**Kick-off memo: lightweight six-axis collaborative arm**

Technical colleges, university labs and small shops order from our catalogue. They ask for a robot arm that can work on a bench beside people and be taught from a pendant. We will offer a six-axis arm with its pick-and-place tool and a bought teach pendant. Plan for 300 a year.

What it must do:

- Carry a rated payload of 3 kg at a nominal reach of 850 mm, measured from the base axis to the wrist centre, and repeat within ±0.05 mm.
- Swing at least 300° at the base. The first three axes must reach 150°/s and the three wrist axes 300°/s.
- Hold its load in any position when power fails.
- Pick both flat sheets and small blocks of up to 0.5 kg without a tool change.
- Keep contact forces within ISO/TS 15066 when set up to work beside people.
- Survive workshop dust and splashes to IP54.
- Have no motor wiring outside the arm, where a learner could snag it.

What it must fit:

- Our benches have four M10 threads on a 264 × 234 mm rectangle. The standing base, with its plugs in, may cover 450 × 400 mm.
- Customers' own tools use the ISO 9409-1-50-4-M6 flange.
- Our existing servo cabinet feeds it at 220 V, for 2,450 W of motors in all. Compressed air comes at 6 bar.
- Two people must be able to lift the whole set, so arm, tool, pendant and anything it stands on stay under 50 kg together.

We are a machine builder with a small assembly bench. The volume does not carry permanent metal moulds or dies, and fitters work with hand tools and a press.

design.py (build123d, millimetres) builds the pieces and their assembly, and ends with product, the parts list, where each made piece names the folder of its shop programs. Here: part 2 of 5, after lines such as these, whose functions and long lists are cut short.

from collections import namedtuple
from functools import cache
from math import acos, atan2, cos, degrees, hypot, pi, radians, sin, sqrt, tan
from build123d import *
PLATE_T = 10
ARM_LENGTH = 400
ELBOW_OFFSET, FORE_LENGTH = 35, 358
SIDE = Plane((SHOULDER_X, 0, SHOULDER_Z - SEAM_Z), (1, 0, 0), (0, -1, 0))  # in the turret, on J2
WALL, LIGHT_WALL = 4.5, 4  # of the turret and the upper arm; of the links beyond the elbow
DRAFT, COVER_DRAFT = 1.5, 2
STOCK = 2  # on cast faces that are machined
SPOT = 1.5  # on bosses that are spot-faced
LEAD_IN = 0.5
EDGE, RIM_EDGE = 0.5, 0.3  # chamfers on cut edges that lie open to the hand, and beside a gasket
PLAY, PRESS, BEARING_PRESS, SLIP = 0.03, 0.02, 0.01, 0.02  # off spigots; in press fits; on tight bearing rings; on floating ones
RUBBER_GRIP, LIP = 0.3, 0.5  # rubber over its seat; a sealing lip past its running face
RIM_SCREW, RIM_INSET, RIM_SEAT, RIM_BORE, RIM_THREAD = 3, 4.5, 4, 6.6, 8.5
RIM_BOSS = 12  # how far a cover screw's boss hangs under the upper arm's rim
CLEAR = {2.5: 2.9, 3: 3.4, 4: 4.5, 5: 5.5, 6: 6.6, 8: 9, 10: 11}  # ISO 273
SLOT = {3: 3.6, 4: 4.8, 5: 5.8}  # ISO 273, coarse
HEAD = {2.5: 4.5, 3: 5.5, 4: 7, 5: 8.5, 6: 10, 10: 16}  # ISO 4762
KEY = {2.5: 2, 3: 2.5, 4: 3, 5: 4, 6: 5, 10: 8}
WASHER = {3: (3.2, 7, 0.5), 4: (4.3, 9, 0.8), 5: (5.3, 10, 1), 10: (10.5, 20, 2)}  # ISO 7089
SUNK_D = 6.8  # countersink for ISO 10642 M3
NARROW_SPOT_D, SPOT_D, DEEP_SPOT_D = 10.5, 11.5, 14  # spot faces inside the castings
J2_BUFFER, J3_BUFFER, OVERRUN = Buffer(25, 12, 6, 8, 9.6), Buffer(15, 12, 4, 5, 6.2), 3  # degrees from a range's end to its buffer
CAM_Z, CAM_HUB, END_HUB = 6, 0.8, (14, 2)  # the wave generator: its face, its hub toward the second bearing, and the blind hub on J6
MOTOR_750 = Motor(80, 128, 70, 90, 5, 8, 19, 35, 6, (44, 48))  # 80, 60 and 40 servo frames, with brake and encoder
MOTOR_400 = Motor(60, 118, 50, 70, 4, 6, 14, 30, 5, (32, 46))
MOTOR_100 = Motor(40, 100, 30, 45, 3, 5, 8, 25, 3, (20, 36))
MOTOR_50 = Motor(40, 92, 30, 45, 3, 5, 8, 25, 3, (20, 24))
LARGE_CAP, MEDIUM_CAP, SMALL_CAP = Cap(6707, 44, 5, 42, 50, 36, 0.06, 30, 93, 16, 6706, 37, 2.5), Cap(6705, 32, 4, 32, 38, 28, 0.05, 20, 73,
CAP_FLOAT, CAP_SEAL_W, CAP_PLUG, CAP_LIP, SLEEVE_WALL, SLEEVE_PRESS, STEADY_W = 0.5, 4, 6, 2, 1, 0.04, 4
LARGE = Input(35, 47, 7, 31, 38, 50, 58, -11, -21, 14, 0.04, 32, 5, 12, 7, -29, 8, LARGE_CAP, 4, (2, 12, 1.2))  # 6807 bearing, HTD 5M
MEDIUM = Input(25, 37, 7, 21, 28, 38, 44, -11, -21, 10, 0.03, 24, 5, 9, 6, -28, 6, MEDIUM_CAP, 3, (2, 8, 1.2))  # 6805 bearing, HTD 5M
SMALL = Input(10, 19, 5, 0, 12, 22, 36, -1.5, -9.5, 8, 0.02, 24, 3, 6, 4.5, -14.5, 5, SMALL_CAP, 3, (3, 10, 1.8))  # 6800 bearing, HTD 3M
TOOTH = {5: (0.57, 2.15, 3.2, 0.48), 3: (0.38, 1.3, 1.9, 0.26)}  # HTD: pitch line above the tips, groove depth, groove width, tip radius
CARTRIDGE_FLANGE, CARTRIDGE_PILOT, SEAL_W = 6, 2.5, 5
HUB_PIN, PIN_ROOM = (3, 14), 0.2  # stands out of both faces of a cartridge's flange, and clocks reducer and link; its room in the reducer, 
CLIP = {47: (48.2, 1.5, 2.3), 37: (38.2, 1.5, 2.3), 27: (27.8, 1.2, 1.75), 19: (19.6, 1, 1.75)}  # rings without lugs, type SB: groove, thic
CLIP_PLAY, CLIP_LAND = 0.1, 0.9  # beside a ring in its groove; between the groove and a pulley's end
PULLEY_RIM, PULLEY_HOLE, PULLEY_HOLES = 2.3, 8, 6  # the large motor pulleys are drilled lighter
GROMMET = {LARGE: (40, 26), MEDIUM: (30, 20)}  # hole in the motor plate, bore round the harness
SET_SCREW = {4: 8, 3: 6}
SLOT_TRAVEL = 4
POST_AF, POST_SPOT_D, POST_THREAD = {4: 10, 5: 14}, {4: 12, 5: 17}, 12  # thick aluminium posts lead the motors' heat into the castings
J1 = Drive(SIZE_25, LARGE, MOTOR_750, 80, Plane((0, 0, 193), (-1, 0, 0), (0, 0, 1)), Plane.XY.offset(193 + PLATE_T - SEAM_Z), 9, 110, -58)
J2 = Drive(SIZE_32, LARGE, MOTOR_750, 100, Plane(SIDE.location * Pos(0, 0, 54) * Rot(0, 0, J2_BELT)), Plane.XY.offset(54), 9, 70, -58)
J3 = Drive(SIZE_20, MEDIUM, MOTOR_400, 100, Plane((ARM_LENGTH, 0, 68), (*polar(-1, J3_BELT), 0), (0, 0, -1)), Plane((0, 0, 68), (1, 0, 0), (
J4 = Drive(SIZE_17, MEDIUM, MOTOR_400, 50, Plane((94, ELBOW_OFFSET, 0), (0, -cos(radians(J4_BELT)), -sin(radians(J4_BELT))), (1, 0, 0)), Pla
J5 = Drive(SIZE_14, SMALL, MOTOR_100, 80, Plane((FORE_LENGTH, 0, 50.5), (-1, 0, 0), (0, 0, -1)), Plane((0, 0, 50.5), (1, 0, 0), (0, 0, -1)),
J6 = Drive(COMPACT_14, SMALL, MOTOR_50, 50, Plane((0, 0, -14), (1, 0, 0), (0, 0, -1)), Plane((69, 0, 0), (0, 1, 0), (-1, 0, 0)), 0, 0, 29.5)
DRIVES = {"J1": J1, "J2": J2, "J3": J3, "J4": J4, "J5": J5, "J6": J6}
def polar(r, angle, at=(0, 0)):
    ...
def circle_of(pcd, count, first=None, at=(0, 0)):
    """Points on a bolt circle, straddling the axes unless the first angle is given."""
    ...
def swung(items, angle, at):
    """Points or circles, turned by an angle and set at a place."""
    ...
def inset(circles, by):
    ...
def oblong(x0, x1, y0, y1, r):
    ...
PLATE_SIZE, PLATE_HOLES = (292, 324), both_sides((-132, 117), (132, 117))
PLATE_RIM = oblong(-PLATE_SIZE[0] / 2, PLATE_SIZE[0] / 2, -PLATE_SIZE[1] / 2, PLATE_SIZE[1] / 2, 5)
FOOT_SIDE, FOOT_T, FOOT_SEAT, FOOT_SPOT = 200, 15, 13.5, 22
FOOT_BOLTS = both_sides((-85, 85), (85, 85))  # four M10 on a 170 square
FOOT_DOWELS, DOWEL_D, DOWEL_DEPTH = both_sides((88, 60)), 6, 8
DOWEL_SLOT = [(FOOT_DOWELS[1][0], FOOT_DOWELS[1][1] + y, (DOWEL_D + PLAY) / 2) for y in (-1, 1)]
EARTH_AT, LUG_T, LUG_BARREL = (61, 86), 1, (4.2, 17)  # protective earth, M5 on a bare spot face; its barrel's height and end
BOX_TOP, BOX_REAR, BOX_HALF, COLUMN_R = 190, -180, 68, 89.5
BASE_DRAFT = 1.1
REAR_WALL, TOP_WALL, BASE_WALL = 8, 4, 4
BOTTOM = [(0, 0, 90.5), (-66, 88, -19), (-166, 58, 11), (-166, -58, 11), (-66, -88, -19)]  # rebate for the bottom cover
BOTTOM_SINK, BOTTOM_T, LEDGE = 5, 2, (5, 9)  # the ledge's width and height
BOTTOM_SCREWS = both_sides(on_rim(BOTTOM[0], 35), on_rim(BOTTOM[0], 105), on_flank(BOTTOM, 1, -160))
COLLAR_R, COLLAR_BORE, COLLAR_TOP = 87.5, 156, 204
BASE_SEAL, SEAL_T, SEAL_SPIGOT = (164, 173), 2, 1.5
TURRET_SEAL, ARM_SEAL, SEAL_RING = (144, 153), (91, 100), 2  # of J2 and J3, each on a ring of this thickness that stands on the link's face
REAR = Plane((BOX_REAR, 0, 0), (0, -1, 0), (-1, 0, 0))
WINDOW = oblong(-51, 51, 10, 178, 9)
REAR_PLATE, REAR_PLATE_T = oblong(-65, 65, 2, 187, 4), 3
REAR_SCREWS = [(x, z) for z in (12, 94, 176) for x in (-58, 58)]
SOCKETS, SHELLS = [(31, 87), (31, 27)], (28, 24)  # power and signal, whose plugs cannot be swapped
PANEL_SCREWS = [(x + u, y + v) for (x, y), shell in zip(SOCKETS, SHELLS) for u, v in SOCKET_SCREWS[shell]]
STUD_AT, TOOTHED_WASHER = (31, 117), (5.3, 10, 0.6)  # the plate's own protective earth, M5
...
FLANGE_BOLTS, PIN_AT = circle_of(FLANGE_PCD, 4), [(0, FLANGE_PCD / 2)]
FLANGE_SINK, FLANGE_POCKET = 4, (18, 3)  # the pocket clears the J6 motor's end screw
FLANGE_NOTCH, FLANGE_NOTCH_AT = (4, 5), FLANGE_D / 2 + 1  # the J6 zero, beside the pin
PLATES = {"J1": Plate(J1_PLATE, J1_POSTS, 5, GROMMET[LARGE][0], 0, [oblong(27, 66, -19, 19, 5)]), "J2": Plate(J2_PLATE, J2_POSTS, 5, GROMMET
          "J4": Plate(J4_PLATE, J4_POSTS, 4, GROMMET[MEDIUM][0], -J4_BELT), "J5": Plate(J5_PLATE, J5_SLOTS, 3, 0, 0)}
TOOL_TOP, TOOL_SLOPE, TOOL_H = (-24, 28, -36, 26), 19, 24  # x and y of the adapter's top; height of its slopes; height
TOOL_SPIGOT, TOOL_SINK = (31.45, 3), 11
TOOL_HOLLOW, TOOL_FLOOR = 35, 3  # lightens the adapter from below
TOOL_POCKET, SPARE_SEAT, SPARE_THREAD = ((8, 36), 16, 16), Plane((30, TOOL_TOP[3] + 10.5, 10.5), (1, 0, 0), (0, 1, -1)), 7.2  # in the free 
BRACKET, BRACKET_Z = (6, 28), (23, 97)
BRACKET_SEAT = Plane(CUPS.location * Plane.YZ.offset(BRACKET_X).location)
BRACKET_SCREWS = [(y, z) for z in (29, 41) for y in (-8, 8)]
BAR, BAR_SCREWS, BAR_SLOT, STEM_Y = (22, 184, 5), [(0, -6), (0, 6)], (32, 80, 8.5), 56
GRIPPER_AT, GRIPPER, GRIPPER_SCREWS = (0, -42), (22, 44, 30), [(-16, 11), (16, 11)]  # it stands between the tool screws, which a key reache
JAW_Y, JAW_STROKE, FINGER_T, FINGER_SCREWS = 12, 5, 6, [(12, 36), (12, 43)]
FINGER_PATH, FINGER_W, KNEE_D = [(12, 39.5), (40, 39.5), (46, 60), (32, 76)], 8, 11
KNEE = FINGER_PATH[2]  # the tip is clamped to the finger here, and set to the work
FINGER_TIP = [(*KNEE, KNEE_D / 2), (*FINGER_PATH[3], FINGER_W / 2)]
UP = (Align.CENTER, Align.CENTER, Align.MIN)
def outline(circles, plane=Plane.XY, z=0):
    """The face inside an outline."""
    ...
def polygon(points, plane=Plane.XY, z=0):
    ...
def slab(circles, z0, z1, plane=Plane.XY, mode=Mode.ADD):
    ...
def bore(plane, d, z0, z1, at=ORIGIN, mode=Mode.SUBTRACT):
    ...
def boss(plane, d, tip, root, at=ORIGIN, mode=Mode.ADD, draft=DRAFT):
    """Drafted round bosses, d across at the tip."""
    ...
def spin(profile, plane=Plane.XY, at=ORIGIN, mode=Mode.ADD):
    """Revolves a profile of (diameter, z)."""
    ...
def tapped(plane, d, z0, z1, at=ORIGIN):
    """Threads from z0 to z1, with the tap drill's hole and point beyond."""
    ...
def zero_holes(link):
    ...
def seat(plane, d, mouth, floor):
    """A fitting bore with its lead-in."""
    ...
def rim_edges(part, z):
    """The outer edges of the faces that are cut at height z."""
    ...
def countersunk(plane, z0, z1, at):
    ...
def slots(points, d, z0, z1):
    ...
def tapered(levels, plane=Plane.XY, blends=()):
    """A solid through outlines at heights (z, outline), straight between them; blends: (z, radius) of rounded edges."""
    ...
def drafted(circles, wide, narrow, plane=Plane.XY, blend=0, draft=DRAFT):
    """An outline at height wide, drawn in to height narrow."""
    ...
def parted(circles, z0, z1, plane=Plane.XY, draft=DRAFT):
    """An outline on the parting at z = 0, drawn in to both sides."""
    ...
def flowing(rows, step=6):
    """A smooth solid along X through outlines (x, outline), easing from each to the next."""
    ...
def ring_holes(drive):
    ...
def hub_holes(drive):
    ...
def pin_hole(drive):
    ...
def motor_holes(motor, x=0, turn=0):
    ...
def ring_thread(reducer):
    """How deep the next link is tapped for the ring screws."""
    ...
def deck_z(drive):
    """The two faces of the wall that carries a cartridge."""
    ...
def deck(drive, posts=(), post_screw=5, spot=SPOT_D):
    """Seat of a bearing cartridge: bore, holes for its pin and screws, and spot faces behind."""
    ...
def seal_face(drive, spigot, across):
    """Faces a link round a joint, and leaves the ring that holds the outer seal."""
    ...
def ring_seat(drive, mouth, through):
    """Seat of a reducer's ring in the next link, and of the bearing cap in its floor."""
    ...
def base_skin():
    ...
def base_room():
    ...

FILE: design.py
def make_base():
    outer = deck_z(J1)[0]
    with BuildPart() as part:
        add(base_skin())
        add(base_room(), mode=Mode.SUBTRACT)
        split(bisect_by=Plane.XY)
        split(bisect_by=Plane.YZ.offset(BOX_REAR))
        slab(WINDOW, -REAR_WALL - 1, 0, REAR, Mode.SUBTRACT)
        tapped(REAR, 4, 0, -REAR_WALL - 1.5, REAR_SCREWS)
        top = COLLAR_TOP + SEAL_SPIGOT
        spin([(0, top), (BASE_SEAL[0], top), (BASE_SEAL[0], COLLAR_TOP), (2 * COLUMN_R, COLLAR_TOP), (2 * COLUMN_R, top + 5), (0, top + 5)], mode=Mode.SUBTRACT)
        bore(J1.hub, J1.reducer.hub + 5, outer, 0)
        deck(J1, spot=DEEP_SPOT_D)
        bore(J1.hub, POST_SPOT_D[5], POST_TOP, POST_TOP - SPOT - 1, J1_POSTS)
        bore(J1.hub, CLEAR[5], POST_TOP, 0, J1_POSTS)
        bore(Plane.XY, SPOT_D, BOX_TOP - LEAD_IN, BOX_TOP + 1, [(-x, y) for x, y in J1_POSTS])
        bore(Plane.XY, CLEAR[10], 0, FOOT_T, FOOT_BOLTS)
        bore(Plane.XY, FOOT_SPOT, FOOT_SEAT, FOOT_T + 1, FOOT_BOLTS + [EARTH_AT])
        bore(Plane.XY, 5, 0, FOOT_T, [EARTH_AT])
        bore(Plane.XY, DOWEL_D + PLAY, 0, FOOT_T + 1, FOOT_DOWELS[:1])
        slab(DOWEL_SLOT, 0, FOOT_T + 1, mode=Mode.SUBTRACT)
        slab(BOTTOM, 0, BOTTOM_SINK, mode=Mode.SUBTRACT)
        tapped(Plane.XY, RIM_SCREW, BOTTOM_SINK, BOTTOM_SINK + RIM_THREAD, BOTTOM_SCREWS)
        zero_holes("base")
    return part.part


def make_bottom_cover():
    with BuildPart() as part:
        slab(inset(BOTTOM, 0.3), 0, BOTTOM_T)
        bore(Plane.XY, CLEAR[RIM_SCREW], 0, BOTTOM_T, BOTTOM_SCREWS)
    return part.part


def make_mounting_plate():
    with BuildPart() as part:
        slab(PLATE_RIM, 0, PLATE_T)
        chamfer(part.edges().filter_by(Plane.XY), EDGE)
        bore(Plane.XY, CLEAR[10], 0, PLATE_T, PLATE_HOLES)
        bore(Plane.XY, 10, 0, PLATE_T, FOOT_BOLTS)
        bore(Plane.XY, DOWEL_D - PRESS, 0, PLATE_T, FOOT_DOWELS)
    return part.part


def around(centres, points):
    return [(x + u, y + v) for x, y in centres for u, v in points]


def make_connector_plate():
    with BuildPart() as part:
        slab(REAR_PLATE, 0, REAR_PLATE_T)
        bore(Plane.XY, CLEAR[4], 0, REAR_PLATE_T, REAR_SCREWS)
        for at, shell in zip(SOCKETS, SHELLS):
            bore(Plane.XY, shell - 6, 0, REAR_PLATE_T, [at])
        bore(Plane.XY, 5, 0, REAR_PLATE_T, [STUD_AT])
        bore(Plane.XY, AIR_PORT_D, 0, REAR_PLATE_T, [AIR_INLET])
        bore(Plane.XY, 3, 0, REAR_PLATE_T, PANEL_SCREWS + around([BATTERY_AT], BATTERY_SCREWS))
        bore(Plane.XY, STANDOFF[0], 0, REAR_PLATE_T, around([BOARD_AT], BOARD_HOLES))
    return part.part


def make_battery_strap():
    half, high, t, r = BATTERY[0] / 2 + STRAP_R, STRAP_HEIGHT, STRAP_T, STRAP_R
    with BuildPart() as part:
        with BuildSketch(Plane.XZ):
            with BuildLine():
                middle = [(-STRAP_LENGTH / 2, t / 2), (-half - t / 2, t / 2), (-half - t / 2, high + t / 2)]
                FilletPolyline(*middle, *[(-x, z) for x, z in reversed(middle)], radius=r + t / 2)
                offset(amount=t / 2, side=Side.BOTH, kind=Kind.ARC)
            make_face()
            Rectangle(STRAP_LENGTH - 2 * t, 4 * high, mode=Mode.INTERSECT)
        extrude(amount=STRAP_W / 2, both=True)
        bore(Plane.XY, CLEAR[3], 0, t, BATTERY_SCREWS)
    return part.part


def make_battery_board():
    with BuildPart() as part:
        Box(*BOARD_SIZE, BOARD_T, align=UP)
        bore(Plane.XY, 3.2, 0, BOARD_T, BOARD_HOLES)
    return part.part


# ================================================================ turret
def turret_cone(wall=0):
    """The leaning cone: an ellipse behind, and in front the foot's circle carried straight up."""
    rows, wires = TURRET_ROWS, []
    for k in range(13):
        z = rows[0][0] + (rows[-1][0] - rows[0][0]) * k / 12
        a, b = next(pair for pair in zip(rows, rows[1:]) if z <= pair[1][0] + 1e-6)
        rear, half = (u + (v - u) * (z - a[0]) / (b[0] - a[0]) for u, v in zip(a[1:], b[1:]))
        rear, half, front, corner = rear + 1.2 * wall, half - 1.05 * wall, TURRET_R - wall, CREASE_Y - 0.8 * wall
        x, start = sqrt(front**2 - corner**2), acos(sqrt(1 - (corner / half) ** 2))
        centre = (x + cos(start) * rear) / (1 + cos(start))
        flank = [(centre + (centre - rear) * cos(t), half * sin(t), z) for t in (start + (2 * pi - 2 * start) * i / 16 for i in range(17))]
        wires.append(Wire([Edge.make_spline([Vector(p) for p in flank], parameters=list(range(17))), Edge.make_three_point_arc(flank[-1], (front, 0, z), flank[0])]))
    return Solid.make_loft(wires)


@cache
def slope_seats():
    """Places of the screws on the cone's back, z out of the wall."""
    cone = turret_cone()
    return [Plane(at, z_dir=normal) for y, z in SLOPE_SCREWS for at, normal in [min(cone.find_intersection_points(Axis((0, y, z), (1, 0, 0))), key=lambda hit: hit[0].X)]]


def scoop(wall=0):
    """The round relief in which the upper arm swings."""
    with BuildPart() as part:
        spin([(0, SCOOP[0][0] - wall), *[(2 * (r + wall * 0.8), z - wall * (1 if z == SCOOP[0][0] else 0.5)) for z, r in SCOOP], (0, SCOOP[-1][0])], SIDE)
    return part.part


@cache
def turret_skin():
    tip, half, z0, z1 = ZERO_LUG
    with BuildPart() as part:
        add(turret_cone())
        add(tapered([(z, inset(TURRET_SIDE, abs(z) * tan(radians(BARREL_DRAFT)))) for z in (-TURRET_FAR - STOCK, 0, BULGE_NEAR)], MIDDLE, [(BULGE_NEAR, 7)]))
        add(scoop(), mode=Mode.SUBTRACT)
        boss(SIDE, 2 * BARREL_R - 2.4, TURRET_NEAR + SEAL_SPIGOT + STOCK, 1, draft=BARREL_DRAFT)
        add(parted(oblong(tip, -79, z0, z1, 2.5), -half, half, Plane.XZ, 3))
        add(parted(FRONT_PAD_PLAN, -HORN_END, HORN_AT + J2_BUFFER.d / 2, FRONT_PAD))
        reach, angle, half = FRONT_LUG
        add(parted(swung(oblong(BARREL_R - 4, reach, -half, half, 2.5), angle, (0, 0)), -half, half, SIDE, 3))
        add(parted(oblong(DOG_SEAT - 6, DOG_SEAT + STOCK, 0.5 - STOCK, DOG_Z[1] + 3, 1.2), -DOG_HALF - 2, DOG_HALF + 2, Plane.XZ))
    return part.part


@cache
def turret_room():
    floor = J1.ring.origin.Z + J1.reducer.length
    with BuildPart() as part:
        add(turret_cone(WALL))
        add(parted(inset(TURRET_SIDE, WALL + 0.3), -TURRET_FAR - STOCK, BULGE_NEAR - WALL, MIDDLE, BARREL_DRAFT))
        boss(SIDE, 2 * (BARREL_R - WALL) - 3.4, SCOOP[0][0], 1, draft=BARREL_DRAFT)
        add(scoop(WALL), mode=Mode.SUBTRACT)
        boss(J2.hub, 2 * BARREL_R - 12, deck_z(J2)[1] - SPOT, 0, mode=Mode.SUBTRACT, draft=35)
        spin([(0, floor - 4), (J1.reducer.ring + 10, floor - 4), (J1.reducer.ring + 18, TURRET_FLOOR - 5), (2 * TURRET_R, TURRET_FLOOR - 5), (2 * TURRET_R, TURRET_FLOOR), (0, TURRET_FLOOR)], mode=Mode.SUBTRACT)
        boss(Plane.XY, J1.reducer.ring - 2 * STOCK - 1, floor - STOCK, floor - 5, draft=10)
        slab(oblong(DOG_PAD, TURRET_R + 5, -DOG_HALF - 2, DOG_HALF + 2, 3), -STOCK, TURRET_FLOOR - 1, mode=Mode.SUBTRACT)
        boss(SLOPE_PAD, *SLOPE_PAD_SIZE, 0, mode=Mode.SUBTRACT, draft=72)
        boss(MIDDLE, 9.6, -TURRET_FAR - STOCK, -TURRET_FAR + 14, TURRET_SCREWS, Mode.SUBTRACT)
        bore(Plane.XY, LARGE_CAP.plug - 6, floor - 6, TURRET_FLOOR + 2, mode=Mode.ADD)
    return part.part


def make_turret():
    floor = J1.ring.origin.Z + J1.reducer.length
    with BuildPart() as part:
        add(turret_skin())
        add(turret_room(), mode=Mode.SUBTRACT)
        split(bisect_by=Plane.XY)
        split(bisect_by=MIDDLE.offset(-TURRET_FAR))
        seal_face(J2, TURRET_SEAL[0], 2 * BARREL_R + 2)
        ring_seat(J1, J1.reducer.length - 4, TURRET_FLOOR - floor + 1)
        deck(J2, J2_POSTS)
        tapped(MIDDLE, RIM_SCREW, -TURRET_FAR, RIM_THREAD - TURRET_FAR, TURRET_SCREWS)
        slab(oblong(-30, 30, -10, DOG_Z[1] + 1, 1), 0, 5, DOG_FACE, Mode.SUBTRACT)
        slab(DOG_TONGUE, -DOG_POCKET, 0, DOG_FACE, Mode.SUBTRACT)
        bore(DOG_FACE, 6, -DOG_POCKET, DOG_PAD - DOG_SEAT, DOG_SCREWS)
        for plane in slope_seats():
            spin([(0, 1), (SUNK_D + 2, 1), (3, (3 - SUNK_D) / 2), (3, -7), (0, -7)], plane, mode=Mode.SUBTRACT)
        zero_holes("turret")
    return part.part


def dog_outline():
    """A plate with a finger hanging from it."""
    (low, high), half, finger = DOG_Z, DOG_HALF, DOG_W / 2
    right = [(finger - 0.5, low + 0.5, 0.5), (finger + 3.2, -3.2, -3.2), (half - 1, 1, 1), (half - 1, high - 1, 1)]
    return right + [(-y, z, r) for y, z, r in reversed(right)]


def make_stop_dog():
    depth, tongue = DOG_TIP - DOG_SEAT, DOG_POCKET - LEAD_IN
    with BuildPart() as part:
        slab(dog_outline(), 0, depth, DOG_FACE)
        slab(oblong(-DOG_HALF, DOG_HALF, DOG_Z[0] - 2, 0, 1), 0, DOG_STEP - DOG_SEAT, DOG_FACE, Mode.SUBTRACT)
        slab(inset(DOG_TONGUE, PLAY), -tongue, 0, DOG_FACE)
        bore(DOG_FACE, CLEAR[6], -tongue, depth, DOG_SCREWS)
        bore(DOG_FACE, HEAD[6] + 1, depth - DOG_SINK, depth, DOG_SCREWS)
    return part.part


# ================================================================ upper arm
def fold(wall=0):
    floor, mouth = FOLD_Z + wall, ARM_BACK_Z - 1
    return drafted(inset(FOLD, -0.65 * wall - (floor - mouth) * tan(radians(FOLD_DRAFT))), mouth, floor, draft=FOLD_DRAFT)


def horn():
    """It hangs beside the J2 hub, and its web runs to the pod at full height."""
    root = ARM_BACK_Z + 7
    return [drafted(inset(HORN_PLAN, (HORN_AT - root) * tan(radians(DRAFT))), root, HORN_END, HORN), drafted(HORN_TIE, root, ARM_HUB_Z + 2, HORN)]


@cache
def upper_arm_skin():
    lean, low, rib = (ARM_BACK_Z + 1 - J3_STOP_Z) * tan(radians(DRAFT)), J3_STOP_Z - J3_BUFFER.d / 2 - 0.5, []
    with BuildPart() as part:
        add(drafted(inset(ARM_RIM, -STOCK * tan(radians(DRAFT))), ARM_TOP, ARM_BACK_Z, blend=8))
        add(drafted(POD, ARM_BACK_Z + 1, POD_END, blend=10))
        add(tapered([(ARM_BACK_Z + 9, inset(POD, -POD_FOOT - 8 * tan(radians(DRAFT)))), (ARM_BACK_Z + 1, inset(POD, -POD_FOOT)), (ARM_BACK_Z - POD_FOOT, inset(POD, 1))]))
        add(fold(), mode=Mode.SUBTRACT)
        boss(Plane.XY, 2 * ARM_HUB_R - 2, ARM_HUB_Z - STOCK, ARM_BACK_Z + 9)
        add(horn())
        boss(J3.hub, 2 * ELBOW_BOSS_R - 4, deck_z(J3)[0] + SEAL_SPIGOT + STOCK, -9, draft=20)
        for stop, s, buffer in J3_STOPS:
            face = J3_STOP_HALF + buffer.high - lean
            add(drafted(oblong(J3_STOP_R - 8.5, J3_STOP_R + 8.5, *sorted((s * face, s * (face + 9))), 1.5), ARM_BACK_Z + 1, low, stop))
            x, y, _ = stop.from_local_coords((J3_STOP_R, s * (face + 7), 0))
            rib.append((x, y, 3))
        add(drafted(rib, ARM_BACK_Z + 1, low + 2))
        boss(Plane.XY, J2.reducer.ring - 2 * STOCK - 2.5, ARM_FLOOR - STOCK, ARM_HUB_Z - STOCK - 1, mode=Mode.SUBTRACT)
    return part.part


@cache
def upper_arm_room():
    floor, ceiling, top, (x, well) = ARM_BACK_Z + WALL, ARM_RIM_Z - LID_T, ARM_TOP + 1, J2_WELL
    with BuildPart() as bulkheads:
        for at in BULKHEADS:
            slab(oblong(-ARM_HUB_R, ARM_HUB_R, floor - 1, top, 1), at, at + BULKHEAD_T, Plane.YZ)
        slab(BELT_WINDOW, BULKHEADS[0], ARM_LENGTH, Plane.YZ, Mode.SUBTRACT)
    with BuildPart() as part:
        add(drafted(inset(ARM_RIM, WALL), ceiling, floor, blend=4))
        add([bulkheads.part, fold(WALL)], mode=Mode.SUBTRACT)
        bore(Plane.XY, well + 8, floor - 1, top, [(x, 0)])
        bore(Plane.XY, well, ARM_FLOOR + 9, top, [(x, 0)], Mode.ADD)
        boss(Plane.XY, J2.reducer.ring_pcd - 20, ARM_FLOOR + 6, ARM_FLOOR + 10, draft=35)
        boss(Plane.XY, 20, ceiling - BAY_BEAD, ceiling + 1, BAY_EARS, Mode.SUBTRACT, 60)
        slab(MOTOR_BAY, ceiling - BAY_BEAD - 1, top)
        bore(Plane.XY, J3_WELL, ceiling - 1, top, [(ARM_LENGTH, 0)], Mode.ADD)
        boss(J3.hub, J3.reducer.hub + 8, deck_z(J3)[1] - SPOT, -10, mode=Mode.SUBTRACT, draft=20)
        boss(J3.hub, 11, J3.motor_z - SPOT, -10, J3_SLOTS, Mode.SUBTRACT, 5)
        boss(Plane.XY, 9.6, ARM_RIM_Z - RIM_BOSS, top, [screw for screw in ARM_SCREWS if screw != TIP_SCREW], Mode.SUBTRACT)
        boss(Plane.XY, 9.6, top, floor - 1, [TIP_SCREW], Mode.SUBTRACT)
        boss(Plane.XY, 8, ARM_RIM_Z - 7, ARM_RIM_Z, GUARD_SCREWS + GUIDE_SCREWS + TRUNK_SCREWS, Mode.SUBTRACT, 5)
        add(drafted(POD_ROOM, floor + 1, POD_END + POD_WALL, blend=6.5))
    return part.part


def make_upper_arm():
    with BuildPart() as part:
        add(upper_arm_skin())
        add(upper_arm_room(), mode=Mode.SUBTRACT)
        split(bisect_by=Plane.XY.offset(ARM_RIM_Z), keep=Keep.BOTTOM)
        bore(Plane.XY, 2 * ARM_HUB_R + 2, ARM_HUB_Z - STOCK - 1, ARM_HUB_Z)
        chamfer(rim_edges(part, ARM_RIM_Z), RIM_EDGE)
        chamfer(rim_edges(part, ARM_HUB_Z), EDGE)
        ring_seat(J2, ARM_HUB_Z - J2.ring.origin.Z, 10)
        seal_face(J3, ARM_SEAL[0], 2 * ELBOW_BOSS_R + 6)
        deck(J3)
        bore(J3.hub, 13, J3.motor_z, J3.motor_z - SPOT - 1, J3_SLOTS)
        tapped(J3.hub, 4, J3.motor_z, J3.motor_z + 6.3, J3_SLOTS)
        tapped(Plane.XY, RIM_SCREW, ARM_RIM_Z, ARM_RIM_Z - RIM_THREAD, ARM_SCREWS + GUARD_SCREWS + GUIDE_SCREWS + TRUNK_SCREWS)
        bore(Plane.XY, CLEAR[4], ARM_RIM_Z - LID_T, ARM_RIM_Z, HARNESS_CLIPS)
        for planes, buffer in ((J2_BUFFERS, J2_BUFFER), (J3_BUFFERS, J3_BUFFER)):
            for plane in planes:
                tapped(plane, buffer.stud, 0, -buffer.thread)
        zero_holes("upper arm")
    return part.part


def make_harness_guard():
    with BuildPart() as part:
        slab(GUARD, 0, GUARD_T)
        bore(Plane.XY, GUARD_HOLE, 0, GUARD_T, [J3_MOTOR_AT])
        bore(Plane.XY, CLEAR[3], 0, GUARD_T, GUARD_SCREWS)
        bore(Plane.XY, 3, 0, GUARD_T, HARNESS_CLIPS + J3_COUPLER_SCREWS)
    return part.part

def guide_profile():
    """Before its mouth is rounded."""
    low, c = GUARD_T - GUIDE_FLARE - 0.5, 0.3
    return [(GUIDE_THROAT + 2 * c, low), (GUIDE_HUB - 2 * c, low), (GUIDE_HUB, low + c), (GUIDE_HUB, 0), (GUIDE_D, 0), (GUIDE_D, GUARD_T - c), (GUIDE_D - 2 * c, GUARD_T), (GUIDE_THROAT, GUARD_T), (GUIDE_THROAT, low + c)]


def make_j3_cable_guide():
    with BuildPart() as part:
        spin(guide_profile())
        fillet(part.edges().filter_by(GeomType.CIRCLE).group_by(Axis.Z)[-1].sort_by(SortBy.RADIUS)[0], GUIDE_FLARE)
        bore(Plane.XY, CLEAR[3], 0, GUARD_T, GUIDE_HOLES)
    return part.part


# ================================================================ elbow
@cache
def elbow_skin():
    with BuildPart() as part:
        add(flowing(ELBOW_ROWS))
        boss(Plane.XY, 2 * ELBOW_BOSS_R - 3, ELBOW_BOSS_Z + STOCK, 10)
        add(drafted(inset(oblong(ELBOW_BOSS_R - 4, J3_STOP_TIP, -J3_STOP_HALF, J3_STOP_HALF, 1.5), (20 - J3_STOP_Z) * tan(radians(DRAFT))), 20, ELBOW_BOSS_Z - 0.5))
        boss(J3.ring, J3.reducer.ring - 2 * STOCK - 2, J3.reducer.length - STOCK, -10, mode=Mode.SUBTRACT)
    return part.part


@cache
def elbow_room():
    front = J4.ring.origin.X + deck_z(J4)[1] - SPOT
    rows = [(x - (2.5 if 0 < x < front else 0), inset(circles, LIGHT_WALL)) for x, circles in ELBOW_ROWS[:-1]] + [(front, inset(ELBOW_NOSE, LIGHT_WALL))]
    with BuildPart() as part:
        add(flowing(rows))
        boss(J3.ring, J3.reducer.ring + 8, J3.reducer.length + ELBOW_FLOOR, 0, mode=Mode.SUBTRACT)
        boss(ELBOW_TAIL_PLANE, 9.6, -STOCK - 1, 14, ELBOW_SCREWS, Mode.SUBTRACT)
    return part.part


def make_elbow_housing():
    outer = deck_z(J4)[0]
    front = ELBOW_FRONT - J4.ring.origin.X
    with BuildPart() as part:
        add(elbow_skin())
        add(elbow_room(), mode=Mode.SUBTRACT)
        split(bisect_by=ELBOW_TAIL_PLANE)
        split(bisect_by=Plane.XY.offset(ELBOW_BOSS_Z), keep=Keep.BOTTOM)
        spin([(0, outer), (ELBOW_SEAL[0], outer), (ELBOW_SEAL[0], front), (200, front), (200, 0), (0, 0)], J4.hub, mode=Mode.SUBTRACT)
        ring_seat(J3, J3.ring.origin.Z - ELBOW_BOSS_Z, ELBOW_FLOOR + 1)
        deck(J4, J4_POSTS, 4, NARROW_SPOT_D)
        tapped(ELBOW_TAIL_PLANE, RIM_SCREW, 0, RIM_THREAD, ELBOW_SCREWS)
        bore(BLOCK_SEAT, 5, 0, deck_z(J4)[1] - SPOT - front, BLOCK_SCREWS)
        zero_holes("elbow")
    return part.part


def make_j4_stop_block():
    with BuildPart() as part:
        slab(BLOCK_PLAN, 0, BLOCK_FOOT)
        slab(BLADE, BLOCK_FOOT, BLOCK_H)
        bore(Plane.XY, CLEAR[5], 0, BLOCK_FOOT, BLOCK_SCREWS)
    return part.part


def make_j4_stop_dog():
    with BuildPart() as part:
        slab(inset(FIN_FOOT, PLAY), 0, FIN_TIP - FIN_SEAT)
        with Locations((0, 0, FIN_FOOT_T)), PolarLocations(FIN_T / 2, 2):
            Box(FIN_TIP, FIN_TIP, FIN_TIP, align=(Align.MIN, Align.CENTER, Align.MIN), mode=Mode.SUBTRACT)
        countersunk(Plane.XY, FIN_FOOT_T, 0, FIN_SCREWS)
    return part.part


# ================================================================ forearm
def neck_profile():
    floor, ring, d = J4.ring.origin.X + J4.reducer.length, J4.reducer.ring, 2 * NECK_R
    recess, end, spigot, (hollow, deep) = NECK_FROM + NECK_RECESS[1], FORE_REAR + NECK_PILOT, NECK_SPIGOT - PLAY, NECK_HOLLOW
    return [(NECK_RECESS[0], NECK_FROM), (d - 1, NECK_FROM), (d, NECK_FROM + 0.5), (d, NECK_GROOVE - 0.5), (d - 1.2, NECK_GROOVE - 0.5), (d - 1.2, NECK_GROOVE + 0.5), (d, NECK_GROOVE + 0.5),
            (d, NECK_STEP - 1), (d - 2, NECK_STEP), (d - 3, NECK_STEP + 6), (NECK_WAIST, NECK_STEP + 9), (NECK_WAIST, NECK_FLANGE), (NECK_BLANK, NECK_FLANGE), (NECK_BLANK, FORE_REAR),
            (spigot, FORE_REAR), (spigot, end - LEAD_IN), (spigot - 2 * LEAD_IN, end), (hollow, end), (hollow - 2 * deep, end - deep), (NECK_HOLE, end - deep),
            (NECK_HOLE, floor + LEAD_IN), (NECK_HOLE + 2 * LEAD_IN, floor), (ring, floor), (ring, recess + LEAD_IN), (ring + 2 * LEAD_IN, recess), (NECK_RECESS[0], recess)]


def make_forearm_neck():
    floor = J4.reducer.length
    x, d, angles = NECK_PORTS
    with BuildPart() as part:
        spin(neck_profile(), Plane.YZ)
        with BuildSketch(Plane.YZ.offset(NECK_FLANGE)):
            Circle(NECK_BLANK)
            add(outline(NECK_PLATE), mode=Mode.SUBTRACT)
        extrude(amount=FORE_REAR - NECK_FLANGE, mode=Mode.SUBTRACT)
        bore(Plane.YZ, CLEAR[5], NECK_FLANGE, FORE_REAR, NECK_SCREWS)
        tapped(J4.ring, J4.reducer.ring_screw, floor, floor + ring_thread(J4.reducer), ring_holes(J4))
        slab(FIN_FOOT, 0, NECK_R - FIN_SEAT + 1, FIN_FACE, Mode.SUBTRACT)
        bore(FIN_FACE, 3, 0, J4.reducer.ring / 2 - FIN_SEAT - 2, FIN_SCREWS)
        zero_holes("neck")
        for angle in angles:
            bore(Plane((x, 0, 0), z_dir=(0, *polar(1, angle))), d, J4.reducer.ring / 2 - 1, NECK_R + 1)
    return part.part


def blister(wall=0):
    x0, x1, half, top = BLISTER
    low = FORE_HALF - 12
    return parted([(x1 + STOCK - 4 - 1.6 * wall, low, 4), (x1 + STOCK - 4 - 1.6 * wall, top - 4 - wall, 4), (x0 + 18, top - 10, 10 - wall), (x0 + wall, low, 4)], wall - half, half - wall, draft=2)


def fore_bosses(tip, root):
    boss(Plane.XY, 9.6, tip, root, FORE_SCREWS, Mode.SUBTRACT)


@cache
def fork_gap():
    with BuildPart() as part:
        slab(oblong(FORK_ROOT, FORE_LENGTH + 70, -FORK_INSIDE, FORK_INSIDE, 6), -FORE_HALF - 20, FORE_HALF + 20, Plane.XZ)
        boss(J5.hub, J5.reducer.hub + 4, SPOT, -4, mode=Mode.SUBTRACT, draft=30)
    return part.part


@cache
def forearm_skin():
    inner = inset(fore_outline(FORE_COVER_X - 1), WALL)
    with BuildPart() as recesses:
        for side in (1, -1):
            add(drafted(inner, side * (FORE_TOP + 1), side * FORK_OUTSIDE, draft=2))
        add(drafted(oblong(FORE_COVER_X + WALL, FORK_ROOT - WALL, 5 - FORE_HALF, FORE_HALF - 5, 4), FORK_OUTSIDE + 0.5, FORE_WEB[1], draft=2))
        fore_bosses(FORE_TOP + 1, FORE_WEB[0])
        fore_bosses(-FORE_TOP - 1, -FORE_WEB[0])
        boss(Plane.XY, 10, J5_BOSS + SPOT, FORE_WEB[0], WEB_BOSSES, Mode.SUBTRACT, 3)
    with BuildPart() as part:
        add(parted(inset(fore_outline(FORE_REAR - STOCK), -FORE_LEAN), -FORE_TOP, FORE_TOP, draft=BASE_DRAFT))
        add(blister())
        add(recesses.part, mode=Mode.SUBTRACT)
    return part.part


@cache
def forearm_room():
    with BuildPart() as part:
        add(tapered([(z, oblong(FORE_REAR + FORE_FRONT_WALL + 2.5, FORK_ROOT - WALL, -half, half, 4))
                     for z, half in ((-FORK_OUTSIDE - 1, FORE_HALF - 5), (-FORE_WEB[0], FORE_HALF - LIGHT_WALL), (0, FORE_HALF + 1 - LIGHT_WALL), (FORE_WEB[0], FORE_HALF - LIGHT_WALL))]))
        add(blister(WALL))
        bore(Plane.XY, 10, -FORK_OUTSIDE - 1, FORE_WEB[0], FORE_SCREWS)
        bore(Plane.XY, 10, FORE_WEB[0] - 3, FORE_WEB[0], WEB_BOSSES)
        boss(Plane.XY, 9, FORE_CLIP_Z - SPOT, FORE_WEB[0], [FORE_CLIP_AT], Mode.SUBTRACT)
    return part.part


def make_forearm():
    wall = FORE_FRONT_WALL + 3
    with BuildPart() as part:
        add(forearm_skin())
        add([forearm_room(), fork_gap()], mode=Mode.SUBTRACT)
        split(bisect_by=Plane.XY.offset(FORE_RIM_Z), keep=Keep.BOTTOM)
        split(bisect_by=Plane.XY.offset(-FORE_RIM_Z))
        split(bisect_by=Plane.YZ.offset(FORE_REAR))
        chamfer(rim_edges(part, FORE_RIM_Z) + rim_edges(part, -FORE_RIM_Z), RIM_EDGE)
        seat(Plane.YZ.offset(FORE_REAR), NECK_SPIGOT, 0, wall)
        tapped(Plane.YZ.offset(FORE_REAR), 5, 0, wall + 1, NECK_SCREWS)
        bore(J5.hub, J5.reducer.hub + 14, 0, SPOT + 1)
        bore(J5.hub, FORK_SEAT, -J5.deck, J5.hub.origin.Z - FORE_RIM_Z)
        seat(J5.hub, SMALL.spigot, -J5.deck, 1)
        bore(J5.hub, CLEAR[3], -J5.deck, 0, hub_holes(J5))
        far = Plane((FORE_LENGTH, 0, -J5_SEAT))
        bore(far, STUB_SEAT, -2, 0)
        seat(far, STUB_PILOT, 0, J5.deck)
        bore(far, 3, 0, J5.deck, STUB_SCREWS)
        for window in (J5_WINDOW, VALVE_WINDOW):
            slab(window, FORE_WEB[0] - 1, FORE_WEB[1] + 1, mode=Mode.SUBTRACT)
        bore(Plane.XY, SPOT_D, J5_BOSS, J5_BOSS + SPOT + 1, WEB_BOSSES)
        bore(Plane.XY, 3, FORE_WEB[0] - 4, J5_BOSS, WEB_BOSSES)
        for side in (1, -1):
            tapped(Plane.XY, RIM_SCREW, side * FORE_RIM_Z, side * (FORE_RIM_Z - RIM_THREAD), FORE_SCREWS)
        bore(BLISTER_FACE, 14, 0, STOCK + 1, AIR_PORTS)
        bore(BLISTER_FACE, AIR_PORT_D, -8, 0, AIR_PORTS)
        bore(FORK_WALL, AIR_PORT_D, -WALL, 0, [SILENCER_AT])
        bore(Plane.XY, DEEP_SPOT_D, FORE_CLIP_Z - SPOT - 1, FORE_CLIP_Z, [FORE_CLIP_AT])
        tapped(Plane.XY, 4, FORE_CLIP_Z, FORE_CLIP_Z + FORE_CLIP_THREAD, [FORE_CLIP_AT])
        bore(Plane.XY, 3, -FORK_OUTSIDE, -FORK_INSIDE, J6_COUPLER_SCREWS)
        tapped(CLIP_SEAT, 3, 0.5, -CLIP_THREAD)
        zero_holes("forearm")
    return part.part


def stub_profile():
    (flange, thick), journal = STUB_FLANGE, SUPPORT[0] - SLIP
    shoulder, end = J5_SEAT - WRIST_SIDE - SUPPORT_FLOAT, J5_SEAT - WRIST_SIDE + SUPPORT[2]
    return [(STUB_BORE + 1, -thick), (flange - 1, -thick), (flange, 0.5 - thick), (flange, 0), (STUB_PILOT - PLAY, 0), (STUB_PILOT - PLAY, shoulder - 2.5), (STUB_SHOULDER, shoulder - 1), (STUB_SHOULDER, shoulder),
            (journal, shoulder), (journal, end - LEAD_IN), (journal - 2 * LEAD_IN, end), (STUB_BORE + 1, end), (STUB_BORE, end - 0.5), (STUB_BORE, 0.5 - thick)]


def make_wrist_stub():
    with BuildPart() as part:
        spin(stub_profile())
        countersunk(Plane.XY, -STUB_FLANGE[1], 0, STUB_SCREWS)
    return part.part


# ================================================================ wrist
@cache
def wrist_skin():
    with BuildPart() as part:
        add(flowing(WRIST_ROWS))
        tip, lean = WRIST_SIDE + STOCK, (WRIST_SIDE + STOCK) * tan(radians(BASE_DRAFT))
        spin([(0, -tip), (2 * WRIST_R, -tip), (2 * (WRIST_BOSS_R + lean), 0), (2 * WRIST_BOSS_R, tip), (0, tip)])
        boss(J5.ring, J5.reducer.ring - 2 * SEAT_PADDING, J5.reducer.length - SPOT, -2, mode=Mode.SUBTRACT)
    return part.part


@cache
def wrist_room():
    with BuildPart() as part:
        add(flowing(WRIST_ROOM))
        boss(Plane.XY, SUPPORT_ROOM, SUPPORT[2] + 1.5 - WRIST_SIDE, -18, draft=3)
        boss(WRIST_TAIL_PLANE, 9.6, -STOCK - 1, 13, WRIST_SCREWS, Mode.SUBTRACT)
        boss(J5.ring, 9.6, J5.reducer.length + 10, J5.reducer.length, [(x, y) for x, y in ring_holes(J5) if abs(y) > abs(x)], Mode.SUBTRACT)
    return part.part


def make_wrist_housing():
    with BuildPart() as part:
        add(wrist_skin())
        add(wrist_room(), mode=Mode.SUBTRACT)
        split(bisect_by=WRIST_TAIL_PLANE)
        split(bisect_by=Plane.YZ.offset(WRIST_NOSE), keep=Keep.BOTTOM)
        split(bisect_by=Plane.XY.offset(WRIST_SIDE), keep=Keep.BOTTOM)
        split(bisect_by=Plane.XY.offset(-WRIST_SIDE))
        ring_seat(J5, J5.ring.origin.Z - WRIST_SIDE, WALL + 1)
        seat(Plane.XY, SUPPORT[1] - BEARING_PRESS, -WRIST_SIDE, SUPPORT[2] - WRIST_SIDE)
        bore(Plane.XY, SUPPORT_LIP, -WRIST_SIDE, SUPPORT[2] + 3 - WRIST_SIDE)
        seat(J6.ring, ADAPTER_PILOT, NOSE_Z, J6.motor_z + 0.5)
        tapped(J6.ring, J6.reducer.ring_screw, NOSE_Z, NOSE_Z + ring_thread(J6.reducer), ring_holes(J6))
        tapped(WRIST_TAIL_PLANE, RIM_SCREW, 0, RIM_THREAD, WRIST_SCREWS)
        zero_holes("wrist")
    return part.part


def adapter_profile():
    front, back, spigot, pilot = J6.reducer.length, J6.motor_z, J6.reducer.mouth - 1.4 - PLAY, ADAPTER_PILOT - PLAY
    return [(MOTOR_50.pilot, front - 1.5), (spigot - 1, front - 1.5), (spigot, front - 1), (spigot, front), (ADAPTER_D - 1, front), (ADAPTER_D, front + 0.5), (ADAPTER_D, NOSE_Z), (pilot, NOSE_Z),
            (pilot, back - PILOT_EDGE), (pilot - 2 * PILOT_EDGE, back), (MOTOR_50.pilot + 2 * LEAD_IN, back), (MOTOR_50.pilot, back - LEAD_IN)]


def make_j6_motor_adapter():
    with BuildPart() as part:
        spin(adapter_profile())
        bore(Plane.XY, CLEAR[2.5], J6.reducer.length, J6.motor_z, ring_holes(J6))
        bore(Plane.XY, MOTOR_50.screw, J6.reducer.length, NOSE_Z, motor_holes(MOTOR_50))
        bore(Plane.XY, PILOT_HOLE, NOSE_Z, J6.motor_z, motor_holes(MOTOR_50))
    return part.part


def flange_profile():
    (recess, depth), (pocket, deep), mouth = FLANGE_RECESS, FLANGE_POCKET, J6.reducer.mouth - PLAY
    return [(0, deep - FLANGE_T - 2), (pocket, deep - FLANGE_T - 2), (pocket, -FLANGE_T - 2), (mouth - 2 * LEAD_IN, -FLANGE_T - 2), (mouth, LEAD_IN - FLANGE_T - 2), (mouth, -FLANGE_T), (FLANGE_D - 1, -FLANGE_T), (FLANGE_D, 0.5 - FLANGE_T), (FLANGE_D, -0.5), (FLANGE_D - 1, 0),
            (recess + 2 * LEAD_IN, 0), (recess, -LEAD_IN), (recess, -depth), (0, -depth)]


def make_tool_flange():
    with BuildPart() as part:
        spin(flange_profile())
        bore(Plane.XY, 6, -FLANGE_T, 0, FLANGE_BOLTS)
        bore(Plane.XY, FLANGE_PIN, -FLANGE_T, 0, PIN_AT)
        bore(Plane.XY, CLEAR[3], -FLANGE_T, 0, hub_holes(J6))
        bore(Plane.XY, HEAD[3] + 0.5, -FLANGE_SINK, 0, hub_holes(J6))
        bore(Plane.XY, FLANGE_NOTCH[0], -FLANGE_NOTCH[1], 0, [(0, FLANGE_NOTCH_AT)])
    return part.part


# ================================================================ input sets
def clip_z(kit):
    """Where the circlip meets the bearing that locates the shaft."""
    return kit.land - kit.width


def far_z(kit):
    """Where the floating bearing meets the wave generator."""
    return CAM_Z + kit.cam + CAM_HUB


def cap_floor(kit):
    return far_z(kit) + kit.cap.width + CAP_FLOAT + CAP_SEAL_W * bool(kit.cap.seal)


def seal_z(drive):
    """The floor of the lip seal's seat in a cartridge."""
    return (J5_PILOT if drive is J5 else CARTRIDGE_PILOT) - SEAL_W


def cartridge_profile(drive):
    kit, reducer, c = drive.input, drive.reducer, LEAD_IN
    (groove, thick, _), floor, top = CLIP[kit.outer], seal_z(drive), seal_z(drive) + SEAL_W
    back, spigot, pilot, tight = clip_z(kit) - thick - CLIP_PLAY, kit.spigot - PLAY, reducer.mouth - PLAY, kit.outer - BEARING_PRESS
    inside = [(tight + 2 * c, kit.end), (tight, kit.end + c), (tight, back), (groove, back), (groove, clip_z(kit)), (tight, clip_z(kit)), (tight, kit.land), (kit.outer - 3.5, kit.land),
              (kit.outer - 3.5, floor), (kit.seal, floor), (kit.seal, top - c), (kit.seal + 2 * c, top), (pilot - 2 * c, top), (pilot, top - c)]
    if drive is J5:
        return inside + [(pilot, -drive.deck), (J5_FLANGE, -drive.deck), (J5_FLANGE, kit.end + c), (J5_FLANGE - 2 * c, kit.end)]
    return inside + [(pilot, 0), (reducer.hub, 0), (reducer.hub, -CARTRIDGE_FLANGE), (spigot, -CARTRIDGE_FLANGE), (spigot, kit.end + c), (spigot - 2 * c, kit.end)]


def cartridge(drive):
    with BuildPart() as part:
        spin(cartridge_profile(drive))
        if drive is J5:
            countersunk(Plane.XY, SMALL.end, -drive.deck, hub_holes(drive))
        else:
            bore(Plane.XY, CLEAR[drive.reducer.hub_screw], -CARTRIDGE_FLANGE, 0, hub_holes(drive))
            bore(Plane.XY, HUB_PIN[0] - PRESS, -CARTRIDGE_FLANGE, 0, pin_hole(drive))
    return part.part


def cap_profile(drive):
    kit, cap, c = drive.input, drive.input.cap, LEAD_IN
    mouth, floor, shoulder, plug, seat_for = far_z(kit) - CAM_HUB + CAP_FLOAT, cap_floor(kit), drive.reducer.length, cap.plug + cap.press, cap.outer + SLIP
    end = shoulder + (CAP_PLUG if cap.sleeve else WALL)
    outside = [(plug - 2 * c, end), (plug, end - c), (plug, shoulder), (cap.body, shoulder), (cap.body, mouth), (seat_for + 2 * c, mouth), (seat_for, mouth + c)]
    if not cap.sleeve:
        return outside + [(seat_for, floor), (0, floor), (0, end)]
    step, socket_d, hole = floor - CAP_SEAL_W, cap.sleeve, cap.sleeve - 2 * SLEEVE_WALL
    seal = [(seat_for, step), (cap.seal + 2 * c, step), (cap.seal, step + c), (cap.seal, floor)] if cap.seal < cap.outer else [(seat_for, floor)]
    return outside + seal + [(socket_d + 2 * c, floor), (socket_d, floor + c), (socket_d, end - CAP_LIP), (hole, end - CAP_LIP), (hole, end - 1), (hole + 2, end)]


def bearing_cap(drive):
    with BuildPart() as part:
        spin(cap_profile(drive))
    return part.part


def teeth_z(kit):
    """The belt's track on the pulleys."""
    return kit.face - kit.belt - 1, kit.face


def pulley_end(kit, driven):
    """Where a pulley's teeth end, from its hub's face."""
    return -kit.belt - 1 - kit.cap.overhang * bool(driven)


def steady_z(kit):
    """Where the steady bearing meets its circlip, from the face of the driven pulley's hub."""
    return pulley_end(kit, True) + CLIP_LAND + CLIP_PLAY + CLIP[kit.cap.steady_outer][1]


def shaft_end(kit):
    """A hollow shaft stops short of the steady bearing."""
    return kit.face + steady_z(kit) + STEADY_W + CAP_FLOAT if kit.cap.sleeve else teeth_z(kit)[0]


def far_journal(kit):
    """On a hollow shaft it is ground fuller than the first, as the wave generator draws the wall in beside it."""
    return kit.shaft + kit.cam_press / 2


def shaft_profile(kit):
    low, top, c, cam = shaft_end(kit), cap_floor(kit) - CAP_FLOAT, LEAD_IN, kit.shaft + kit.cam_press
    end, journal, far = kit.shaft - PLAY, kit.shaft + BEARING_PRESS, far_journal(kit)
    return [(end - 2 * c, low), (end, low + c), (end, clip_z(kit) - c), (journal, clip_z(kit)), (journal, kit.land), (kit.collar - 1, kit.land), (kit.collar, kit.land + c), (kit.collar, CAM_Z), (cam, CAM_Z),
            (cam, far_z(kit) - c), (far, far_z(kit)), (far, top - c), (far - 2 * c, top), (kit.bore, top), (kit.bore, low)]


def key_outline(kit):
    """On the shaft's side, under the pulley's set screw."""
    wide, long, _ = kit.key
    top = kit.face + kit.pulley_hub - 1
    return [(0, top - wide / 2, wide / 2), (0, top - long + wide / 2, wide / 2)]


def key_floor(kit):
    return kit.shaft / 2 - kit.key[2]


def input_shaft(kit):
    with BuildPart() as part:
        spin(shaft_profile(kit))
        slab(key_outline(kit), key_floor(kit), kit.shaft, Plane.YZ, Mode.SUBTRACT)
    return part.part


def tip_d(kit):
    return round(kit.teeth * kit.pitch / pi - 2 * TOOTH[kit.pitch][0], 2)


def pulley_profile(kit, hole, nose):
    """Teeth below z = 0, the hub as one rim above it; a driven pulley has a nose that reaches the bearing, and on a hollow shaft the steady bearing's seat and its circlip's groove."""
    low, hub, rim, c, tight = pulley_end(kit, nose), kit.pulley_hub, tip_d(kit) + 2 * PULLEY_RIM, 0.3, kit.cap.steady_outer - BEARING_PRESS
    top = [(kit.collar, hub), (kit.collar, hub + nose)] if nose else []
    mouth = [(hole, low + c), (hole + 2 * c, low)]
    if nose and kit.cap.sleeve:
        groove, z, back = CLIP[kit.cap.steady_outer][0], steady_z(kit), low + CLIP_LAND
        mouth = [(hole, z + STEADY_W), (tight, z + STEADY_W), (tight, z), (groove, z), (groove, back), (tight, back), (tight, low + c), (tight + 2 * c, low)]
    return [(tip_d(kit) - 2 * c, low), (tip_d(kit), low + c), (tip_d(kit), 0), (rim, 0), (rim, hub - c), (rim - 2 * c, hub), *top, (hole, hub + nose), *mouth]


def pulley_nose(kit):
    return clip_z(kit) - kit.face - kit.pulley_hub


def keyway_top(motor):
    return motor.shaft / 2 + {6: 2.8, 5: 2.3, 3: 1.4}[motor.key]  # DIN 6885


def keyway(kit, motor=None):
    """Its width and its top; a driven pulley's is cut right through the thin nose."""
    return (motor.key, keyway_top(motor)) if motor else (kit.key[0], kit.collar / 2 + 0.4)


def tooth_gap(kit):
    """The circle of a groove's round bottom, and that of the tooth tip beside it."""
    (_, depth, width, blend), tip = TOOTH[kit.pitch], tip_d(kit) / 2
    return (tip - depth + width / 2, 0, width / 2), (sqrt((tip - blend) ** 2 - (width / 2 + blend) ** 2), width / 2 + blend, blend)


def pulley_holes(kit, motor):
    """Half way between the bore and the grooves."""
    return circle_of(round((motor.shaft + tip_d(kit)) / 2 - TOOTH[kit.pitch][1]), PULLEY_HOLES)


def pulley(kit, motor=None):
    hole, nose = (motor.shaft, 0) if motor else (kit.shaft, pulley_nose(kit))
    (wide, top), (bottom, (x, y, blend)), clear, low = keyway(kit, motor), tooth_gap(kit), tip_d(kit) / 2 + 0.55, pulley_end(kit, nose)
    with BuildPart() as part:
        spin(pulley_profile(kit, hole, nose))
        with BuildSketch():
            with PolarLocations(0, kit.teeth):
                add(outline([bottom, (x, -y, -blend), (clear, -y - 0.3, 0.5), (clear, y + 0.3, 0.5), (x, y, -blend)]))
        extrude(amount=low, mode=Mode.SUBTRACT)
        with Locations((0, 0, low)):
            Box(top, wide, kit.pulley_hub + nose - low, align=(Align.MIN, Align.CENTER, Align.MIN), mode=Mode.SUBTRACT)
        bore(Plane.YZ, kit.set_screw, 0, tip_d(kit), [(0, kit.pulley_hub / 2)])
        if motor is MOTOR_750:
            bore(Plane.XY, PULLEY_HOLE, low, kit.pulley_hub, pulley_holes(kit, motor))
    return part.part


def sleeve_profile(kit):
    cap, c = kit.cap, 0.3
    head, journal, hole, end = cap.sleeve + SLEEVE_PRESS, cap.sleeve - SLIP, cap.sleeve - 2 * SLEEVE_WALL, -cap.length
    return [(hole + 2 * c, 0), (head - 2 * c, 0), (head, -c), (head, -cap.head), (journal, -cap.head - LEAD_IN), (journal, end + c), (journal - 2 * c, end), (hole + 2 * c, end), (hole, end + c), (hole, -c)]


def cable_sleeve(kit):
    with BuildPart() as part:
        spin(sleeve_profile(kit))
    return part.part


def motor_plate(j):
    """Slotted, so that the motor slides to tension its belt."""
    plate, drive = PLATES[j], DRIVES[j]
    motor, thick = drive.motor, drive.input.plate
    with BuildPart() as part:
        slab(plate.rim, 0, thick)
        bore(Plane.XY, motor.pilot + 0.3, 0, thick, [(drive.centres, 0)])
        bore(Plane.XY, motor.screw, 0, thick, motor_holes(motor, drive.centres, plate.turn))
        slots(plate.slots, SLOT[plate.screw], 0, thick)
        if plate.hole:
            bore(Plane.XY, plate.hole, 0, thick)
        for window in plate.windows:
            slab(window, 0, thick, mode=Mode.SUBTRACT)
    return part.part


def make_j1_cartridge():
    return cartridge(J1)


def make_j2_cartridge():
    return cartridge(J2)


def make_j3_cartridge():
    return cartridge(J3)


def make_j4_cartridge():
    return cartridge(J4)


def make_j5_cartridge():
    return cartridge(J5)


def make_j1_bearing_cap():
    return bearing_cap(J1)


def make_j2_bearing_cap():
    return bearing_cap(J2)


def make_j3_bearing_cap():
    return bearing_cap(J3)


def make_j4_bearing_cap():
    return bearing_cap(J4)


def make_j5_bearing_cap():
    return bearing_cap(J5)


def make_j1_motor_plate():
    return motor_plate("J1")


def make_j2_motor_plate():
    return motor_plate("J2")


def make_j3_motor_plate():
    return motor_plate("J3")


def make_j4_motor_plate():
    return motor_plate("J4")


def make_j5_motor_plate():
    return motor_plate("J5")


def make_large_input_shaft():
    return input_shaft(LARGE)


def make_large_driven_pulley():
    return pulley(LARGE)


def make_large_motor_pulley():
    return pulley(LARGE, MOTOR_750)


def make_large_cable_sleeve():
    return cable_sleeve(LARGE)


def make_medium_input_shaft():
    return input_shaft(MEDIUM)


def make_medium_driven_pulley():
    return pulley(MEDIUM)


def make_medium_motor_pulley():
    return pulley(MEDIUM, MOTOR_400)


def make_medium_cable_sleeve():
    return cable_sleeve(MEDIUM)


def make_small_input_shaft():
    return input_shaft(SMALL)


def make_small_driven_pulley():
    return pulley(SMALL)


def make_small_motor_pulley():
    return pulley(SMALL, MOTOR_100)


# ================================================================ tool
def make_tool_adapter():
    x0, x1, y0, y1 = TOOL_TOP
    top = [(x0, y0), (x1, y0), (x1, y1), (x0, y1)]
    foot = [(x0 - TOOL_SLOPE, y0), (x1 + TOOL_SLOPE, y0), (x1 + TOOL_SLOPE, y1 + TOOL_SLOPE), (x0 - TOOL_SLOPE, y1 + TOOL_SLOPE)]
    with BuildPart() as part:
        loft([polygon(top), polygon(foot, z=TOOL_SLOPE), polygon(foot, z=TOOL_H)], ruled=True)
        d, high = TOOL_SPIGOT
        spin([(0, 0), (d, 0), (d, LEAD_IN - high), (d - 2 * LEAD_IN, -high), (0, -high)])
        bore(Plane.XY, CLEAR[6], 0, TOOL_H, FLANGE_BOLTS)
        bore(Plane.XY, HEAD[6] + 1, TOOL_SINK, TOOL_H, FLANGE_BOLTS)
        bore(Plane.XY, FLANGE_PIN - PRESS, 0, TOOL_H, PIN_AT)
        bore(Plane.XY, TOOL_HOLLOW, TOOL_FLOOR, TOOL_H)
        tapped(Plane.XY, 4, TOOL_H, TOOL_H - 8.2, around([GRIPPER_AT], GRIPPER_SCREWS))
        tapped(BRACKET_SEAT, 3, 0, -7, BRACKET_SCREWS)
        at, across, deep = TOOL_POCKET
        bore(Plane.XY, across, 0, deep, [at])
        tapped(SPARE_SEAT, 4, 0, -SPARE_THREAD)
    return part.part


def make_cup_bracket():
    (thick, wide), (z0, z1) = BRACKET, BRACKET_Z
    with BuildPart() as part:
        with Locations((0, 0, z0)):
            Box(thick, wide, z1 - z0, align=UP)
        bore(Plane.YZ, CLEAR[3], -thick, thick, BRACKET_SCREWS)
        tapped(Plane.XY, 3, z1, z1 - 9, BAR_SCREWS)
    return part.part

def make_cup_bar():
    (wide, long, thick), (y0, y1, slot) = BAR, BAR_SLOT
    with BuildPart() as part:
        with BuildSketch():
            RectangleRounded(wide, long, 1.5)
            with Locations((0, (y0 + y1) / 2), (0, -(y0 + y1) / 2)):
                SlotOverall(y1 - y0, slot, rotation=90, mode=Mode.SUBTRACT)
        extrude(amount=thick)
        bore(Plane.XY, CLEAR[3], 0, thick, BAR_SCREWS)
    return part.part


def make_gripper_finger():
    x, root = FINGER_PATH[1]
    with BuildPart() as part:
        slab([(*FINGER_SCREWS[0], 4.5), (x, root, FINGER_W / 2), (*KNEE, KNEE_D / 2), (x - 5, root + 6.5, -2), (*FINGER_SCREWS[1], 4.5)], 0, FINGER_T)
        bore(Plane.XY, CLEAR[3], 0, FINGER_T, FINGER_SCREWS)
        bore(Plane.XY, CLEAR[4], 0, FINGER_T, [KNEE])
    return part.part


def make_finger_tip():
    with BuildPart() as part:
        slab(FINGER_TIP, 0, FINGER_T)
        bore(Plane.XY, 4, 0, FINGER_T, [KNEE])
    return part.part


# ================================================================ standard parts
def turned(profile):
    with BuildPart() as part:
        spin(profile)
    return part.part


def tube(inner, outer, z0, z1):
    return turned([(inner, z0), (outer, z0), (outer, z1), (inner, z1)])


def hexagon(flats, z0, z1, mode=Mode.ADD):
    extrude(polygon(circle_of(flats / cos(pi / 6), 6, 0), z=z0), z1 - z0, (0, 0, 1), mode=mode)


def shank(d, length):
    tip = min(0.12 * d, 0.6)
    return [(0, -length), (d - 2 * tip, -length), (d, tip - length)]


@cache
def cap_screw(d, length):
    with BuildPart() as part:
        spin([*shank(d, length), (d, 0), (HEAD[d], 0), (HEAD[d], 0.9 * d), (HEAD[d] - 0.18 * d, d), (0, d)])
        hexagon(KEY[d], 0.45 * d, d, Mode.SUBTRACT)
    return part.part


@cache
def button_screw(d, length):
    with BuildPart() as part:
        spin([*shank(d, length), (d, 0), (1.9 * d, 0), (1.9 * d, 0.08 * d), (1.7 * d, 0.24 * d), (1.3 * d, 0.44 * d), (0.8 * d, 0.55 * d), (0, 0.55 * d)])
        hexagon({3: 2, 4: 2.5, 5: 3}[d], 0.22 * d, d, Mode.SUBTRACT)
    return part.part


@cache
def sunk_screw(length):
    with BuildPart() as part:
        spin([*shank(3, length), (3, -1.86), (6.72, 0), (0, 0)])
        hexagon(2, -1.3, 0, Mode.SUBTRACT)
    return part.part


@cache
def set_screw(d):
    with BuildPart() as part:
        spin([*shank(d, SET_SCREW[d]), (d, 0), (0, 0)])
        hexagon(d / 2, -0.65 * d, 0, Mode.SUBTRACT)
    return part.part


@cache
def washer(d):
    return tube(*WASHER[d][:2], 0, WASHER[d][2])


@cache
def washer_screw(d, length):
    with BuildPart() as part:
        add(cap_screw(d, length))
        bore(Plane.XY, WASHER[d][1], -WASHER[d][2], 0, mode=Mode.ADD)
    return part.part


@cache
def dowel(d, length):
    return turned([(0, 0), (0.8 * d, 0), (d, 0.1 * d), (d, length - 0.1 * d), (0.8 * d, length), (0, length)])


@cache
def parallel_key(kit):
    with BuildPart() as part:
        slab(key_outline(kit), key_floor(kit), key_floor(kit) + kit.key[0], Plane.YZ)
    return part.part


@cache
def stud_buffer(buffer):
    d, high, stud, length, _ = buffer
    return turned([*shank(stud, length), (stud, 0), (d, 0), (d, high - 1), (d - 2, high), (0, high)])


@cache
def pad(long, wide, thick):
    with BuildPart() as part:
        Box(long, wide, thick, align=(Align.CENTER, Align.CENTER, Align.MAX))
    return part.part


@cache
def post(d, length):
    with BuildPart() as part:
        hexagon(POST_AF[d], 0, length)
        bore(Plane.XY, d, 0, POST_THREAD)
        bore(Plane.XY, d, length - POST_THREAD, length)
    return part.part


def race(shaft, outer):
    return shaft + 0.32 * (outer - shaft)


@cache
def inner_ring(shaft, outer, width):
    return turned([(shaft + 0.6, 0), (race(shaft, outer), 0), (race(shaft, outer), width), (shaft + 0.6, width), (shaft, width - 0.3), (shaft, 0.3)])


@cache
def outer_ring(shaft, outer, width):
    hole = race(shaft, outer) + 0.4
    return turned([(hole, 0), (outer - 0.6, 0), (outer, 0.3), (outer, width - 0.3), (outer - 0.6, width), (hole, width)])


@cache
def circlip(outer):
    groove, thick, wide = CLIP[outer]
    with BuildPart() as part:
        bore(Plane.XY, groove, 0, thick, mode=Mode.ADD)
        bore(Plane.XY, groove - 2 * wide, 0, thick)
        Box(groove, groove / 8, 2 * thick, align=(Align.MIN, Align.CENTER, Align.CENTER), mode=Mode.SUBTRACT)
    return part.part


@cache
def lip_seal(track, seat_for, wide):
    """Its back at z = 0, its lip toward the grease."""
    d, outer, wall, back = track - LIP, seat_for + RUBBER_GRIP, (seat_for - track) / 4.5, 0.28 * wide
    return turned([(d + 1, 0), (outer, 0), (outer, wide), (outer - wall, wide), (outer - wall, back), (d + wall + 0.4, back), (d + wall + 0.4, 0.88 * wide), (d, 0.88 * wide), (d, 0.6 * wide)])


def face_seal(spigot, outer):
    """A ring that grips the spigot, and a thin slanting lip that the turning face bends down."""
    heel, tip = spigot + 3, SEAL_T + 0.8 * LIP
    return turned([(spigot - 1, 0), (heel + 0.4, 0), (outer, tip - LIP), (outer - 0.6, tip), (heel, LIP), (heel, SEAL_SPIGOT), (spigot - 1, SEAL_SPIGOT)])


@cache
def grommet(kit):
    """Guards the harness where it passes a motor plate; z = 0 is the plate's motor side."""
    (hole, grip), top = GROMMET[kit], kit.plate
    d, clear = hole + RUBBER_GRIP, kit.cap.sleeve + SLOT_TRAVEL + 1
    return turned([(grip, -2), (hole + 5, -2), (hole + 5, 0), (d, 0), (d, top), (d + 1, top + 0.4), (hole - 1, top + 2), (clear, top + 2), (clear, 1.5), (grip, 1)])
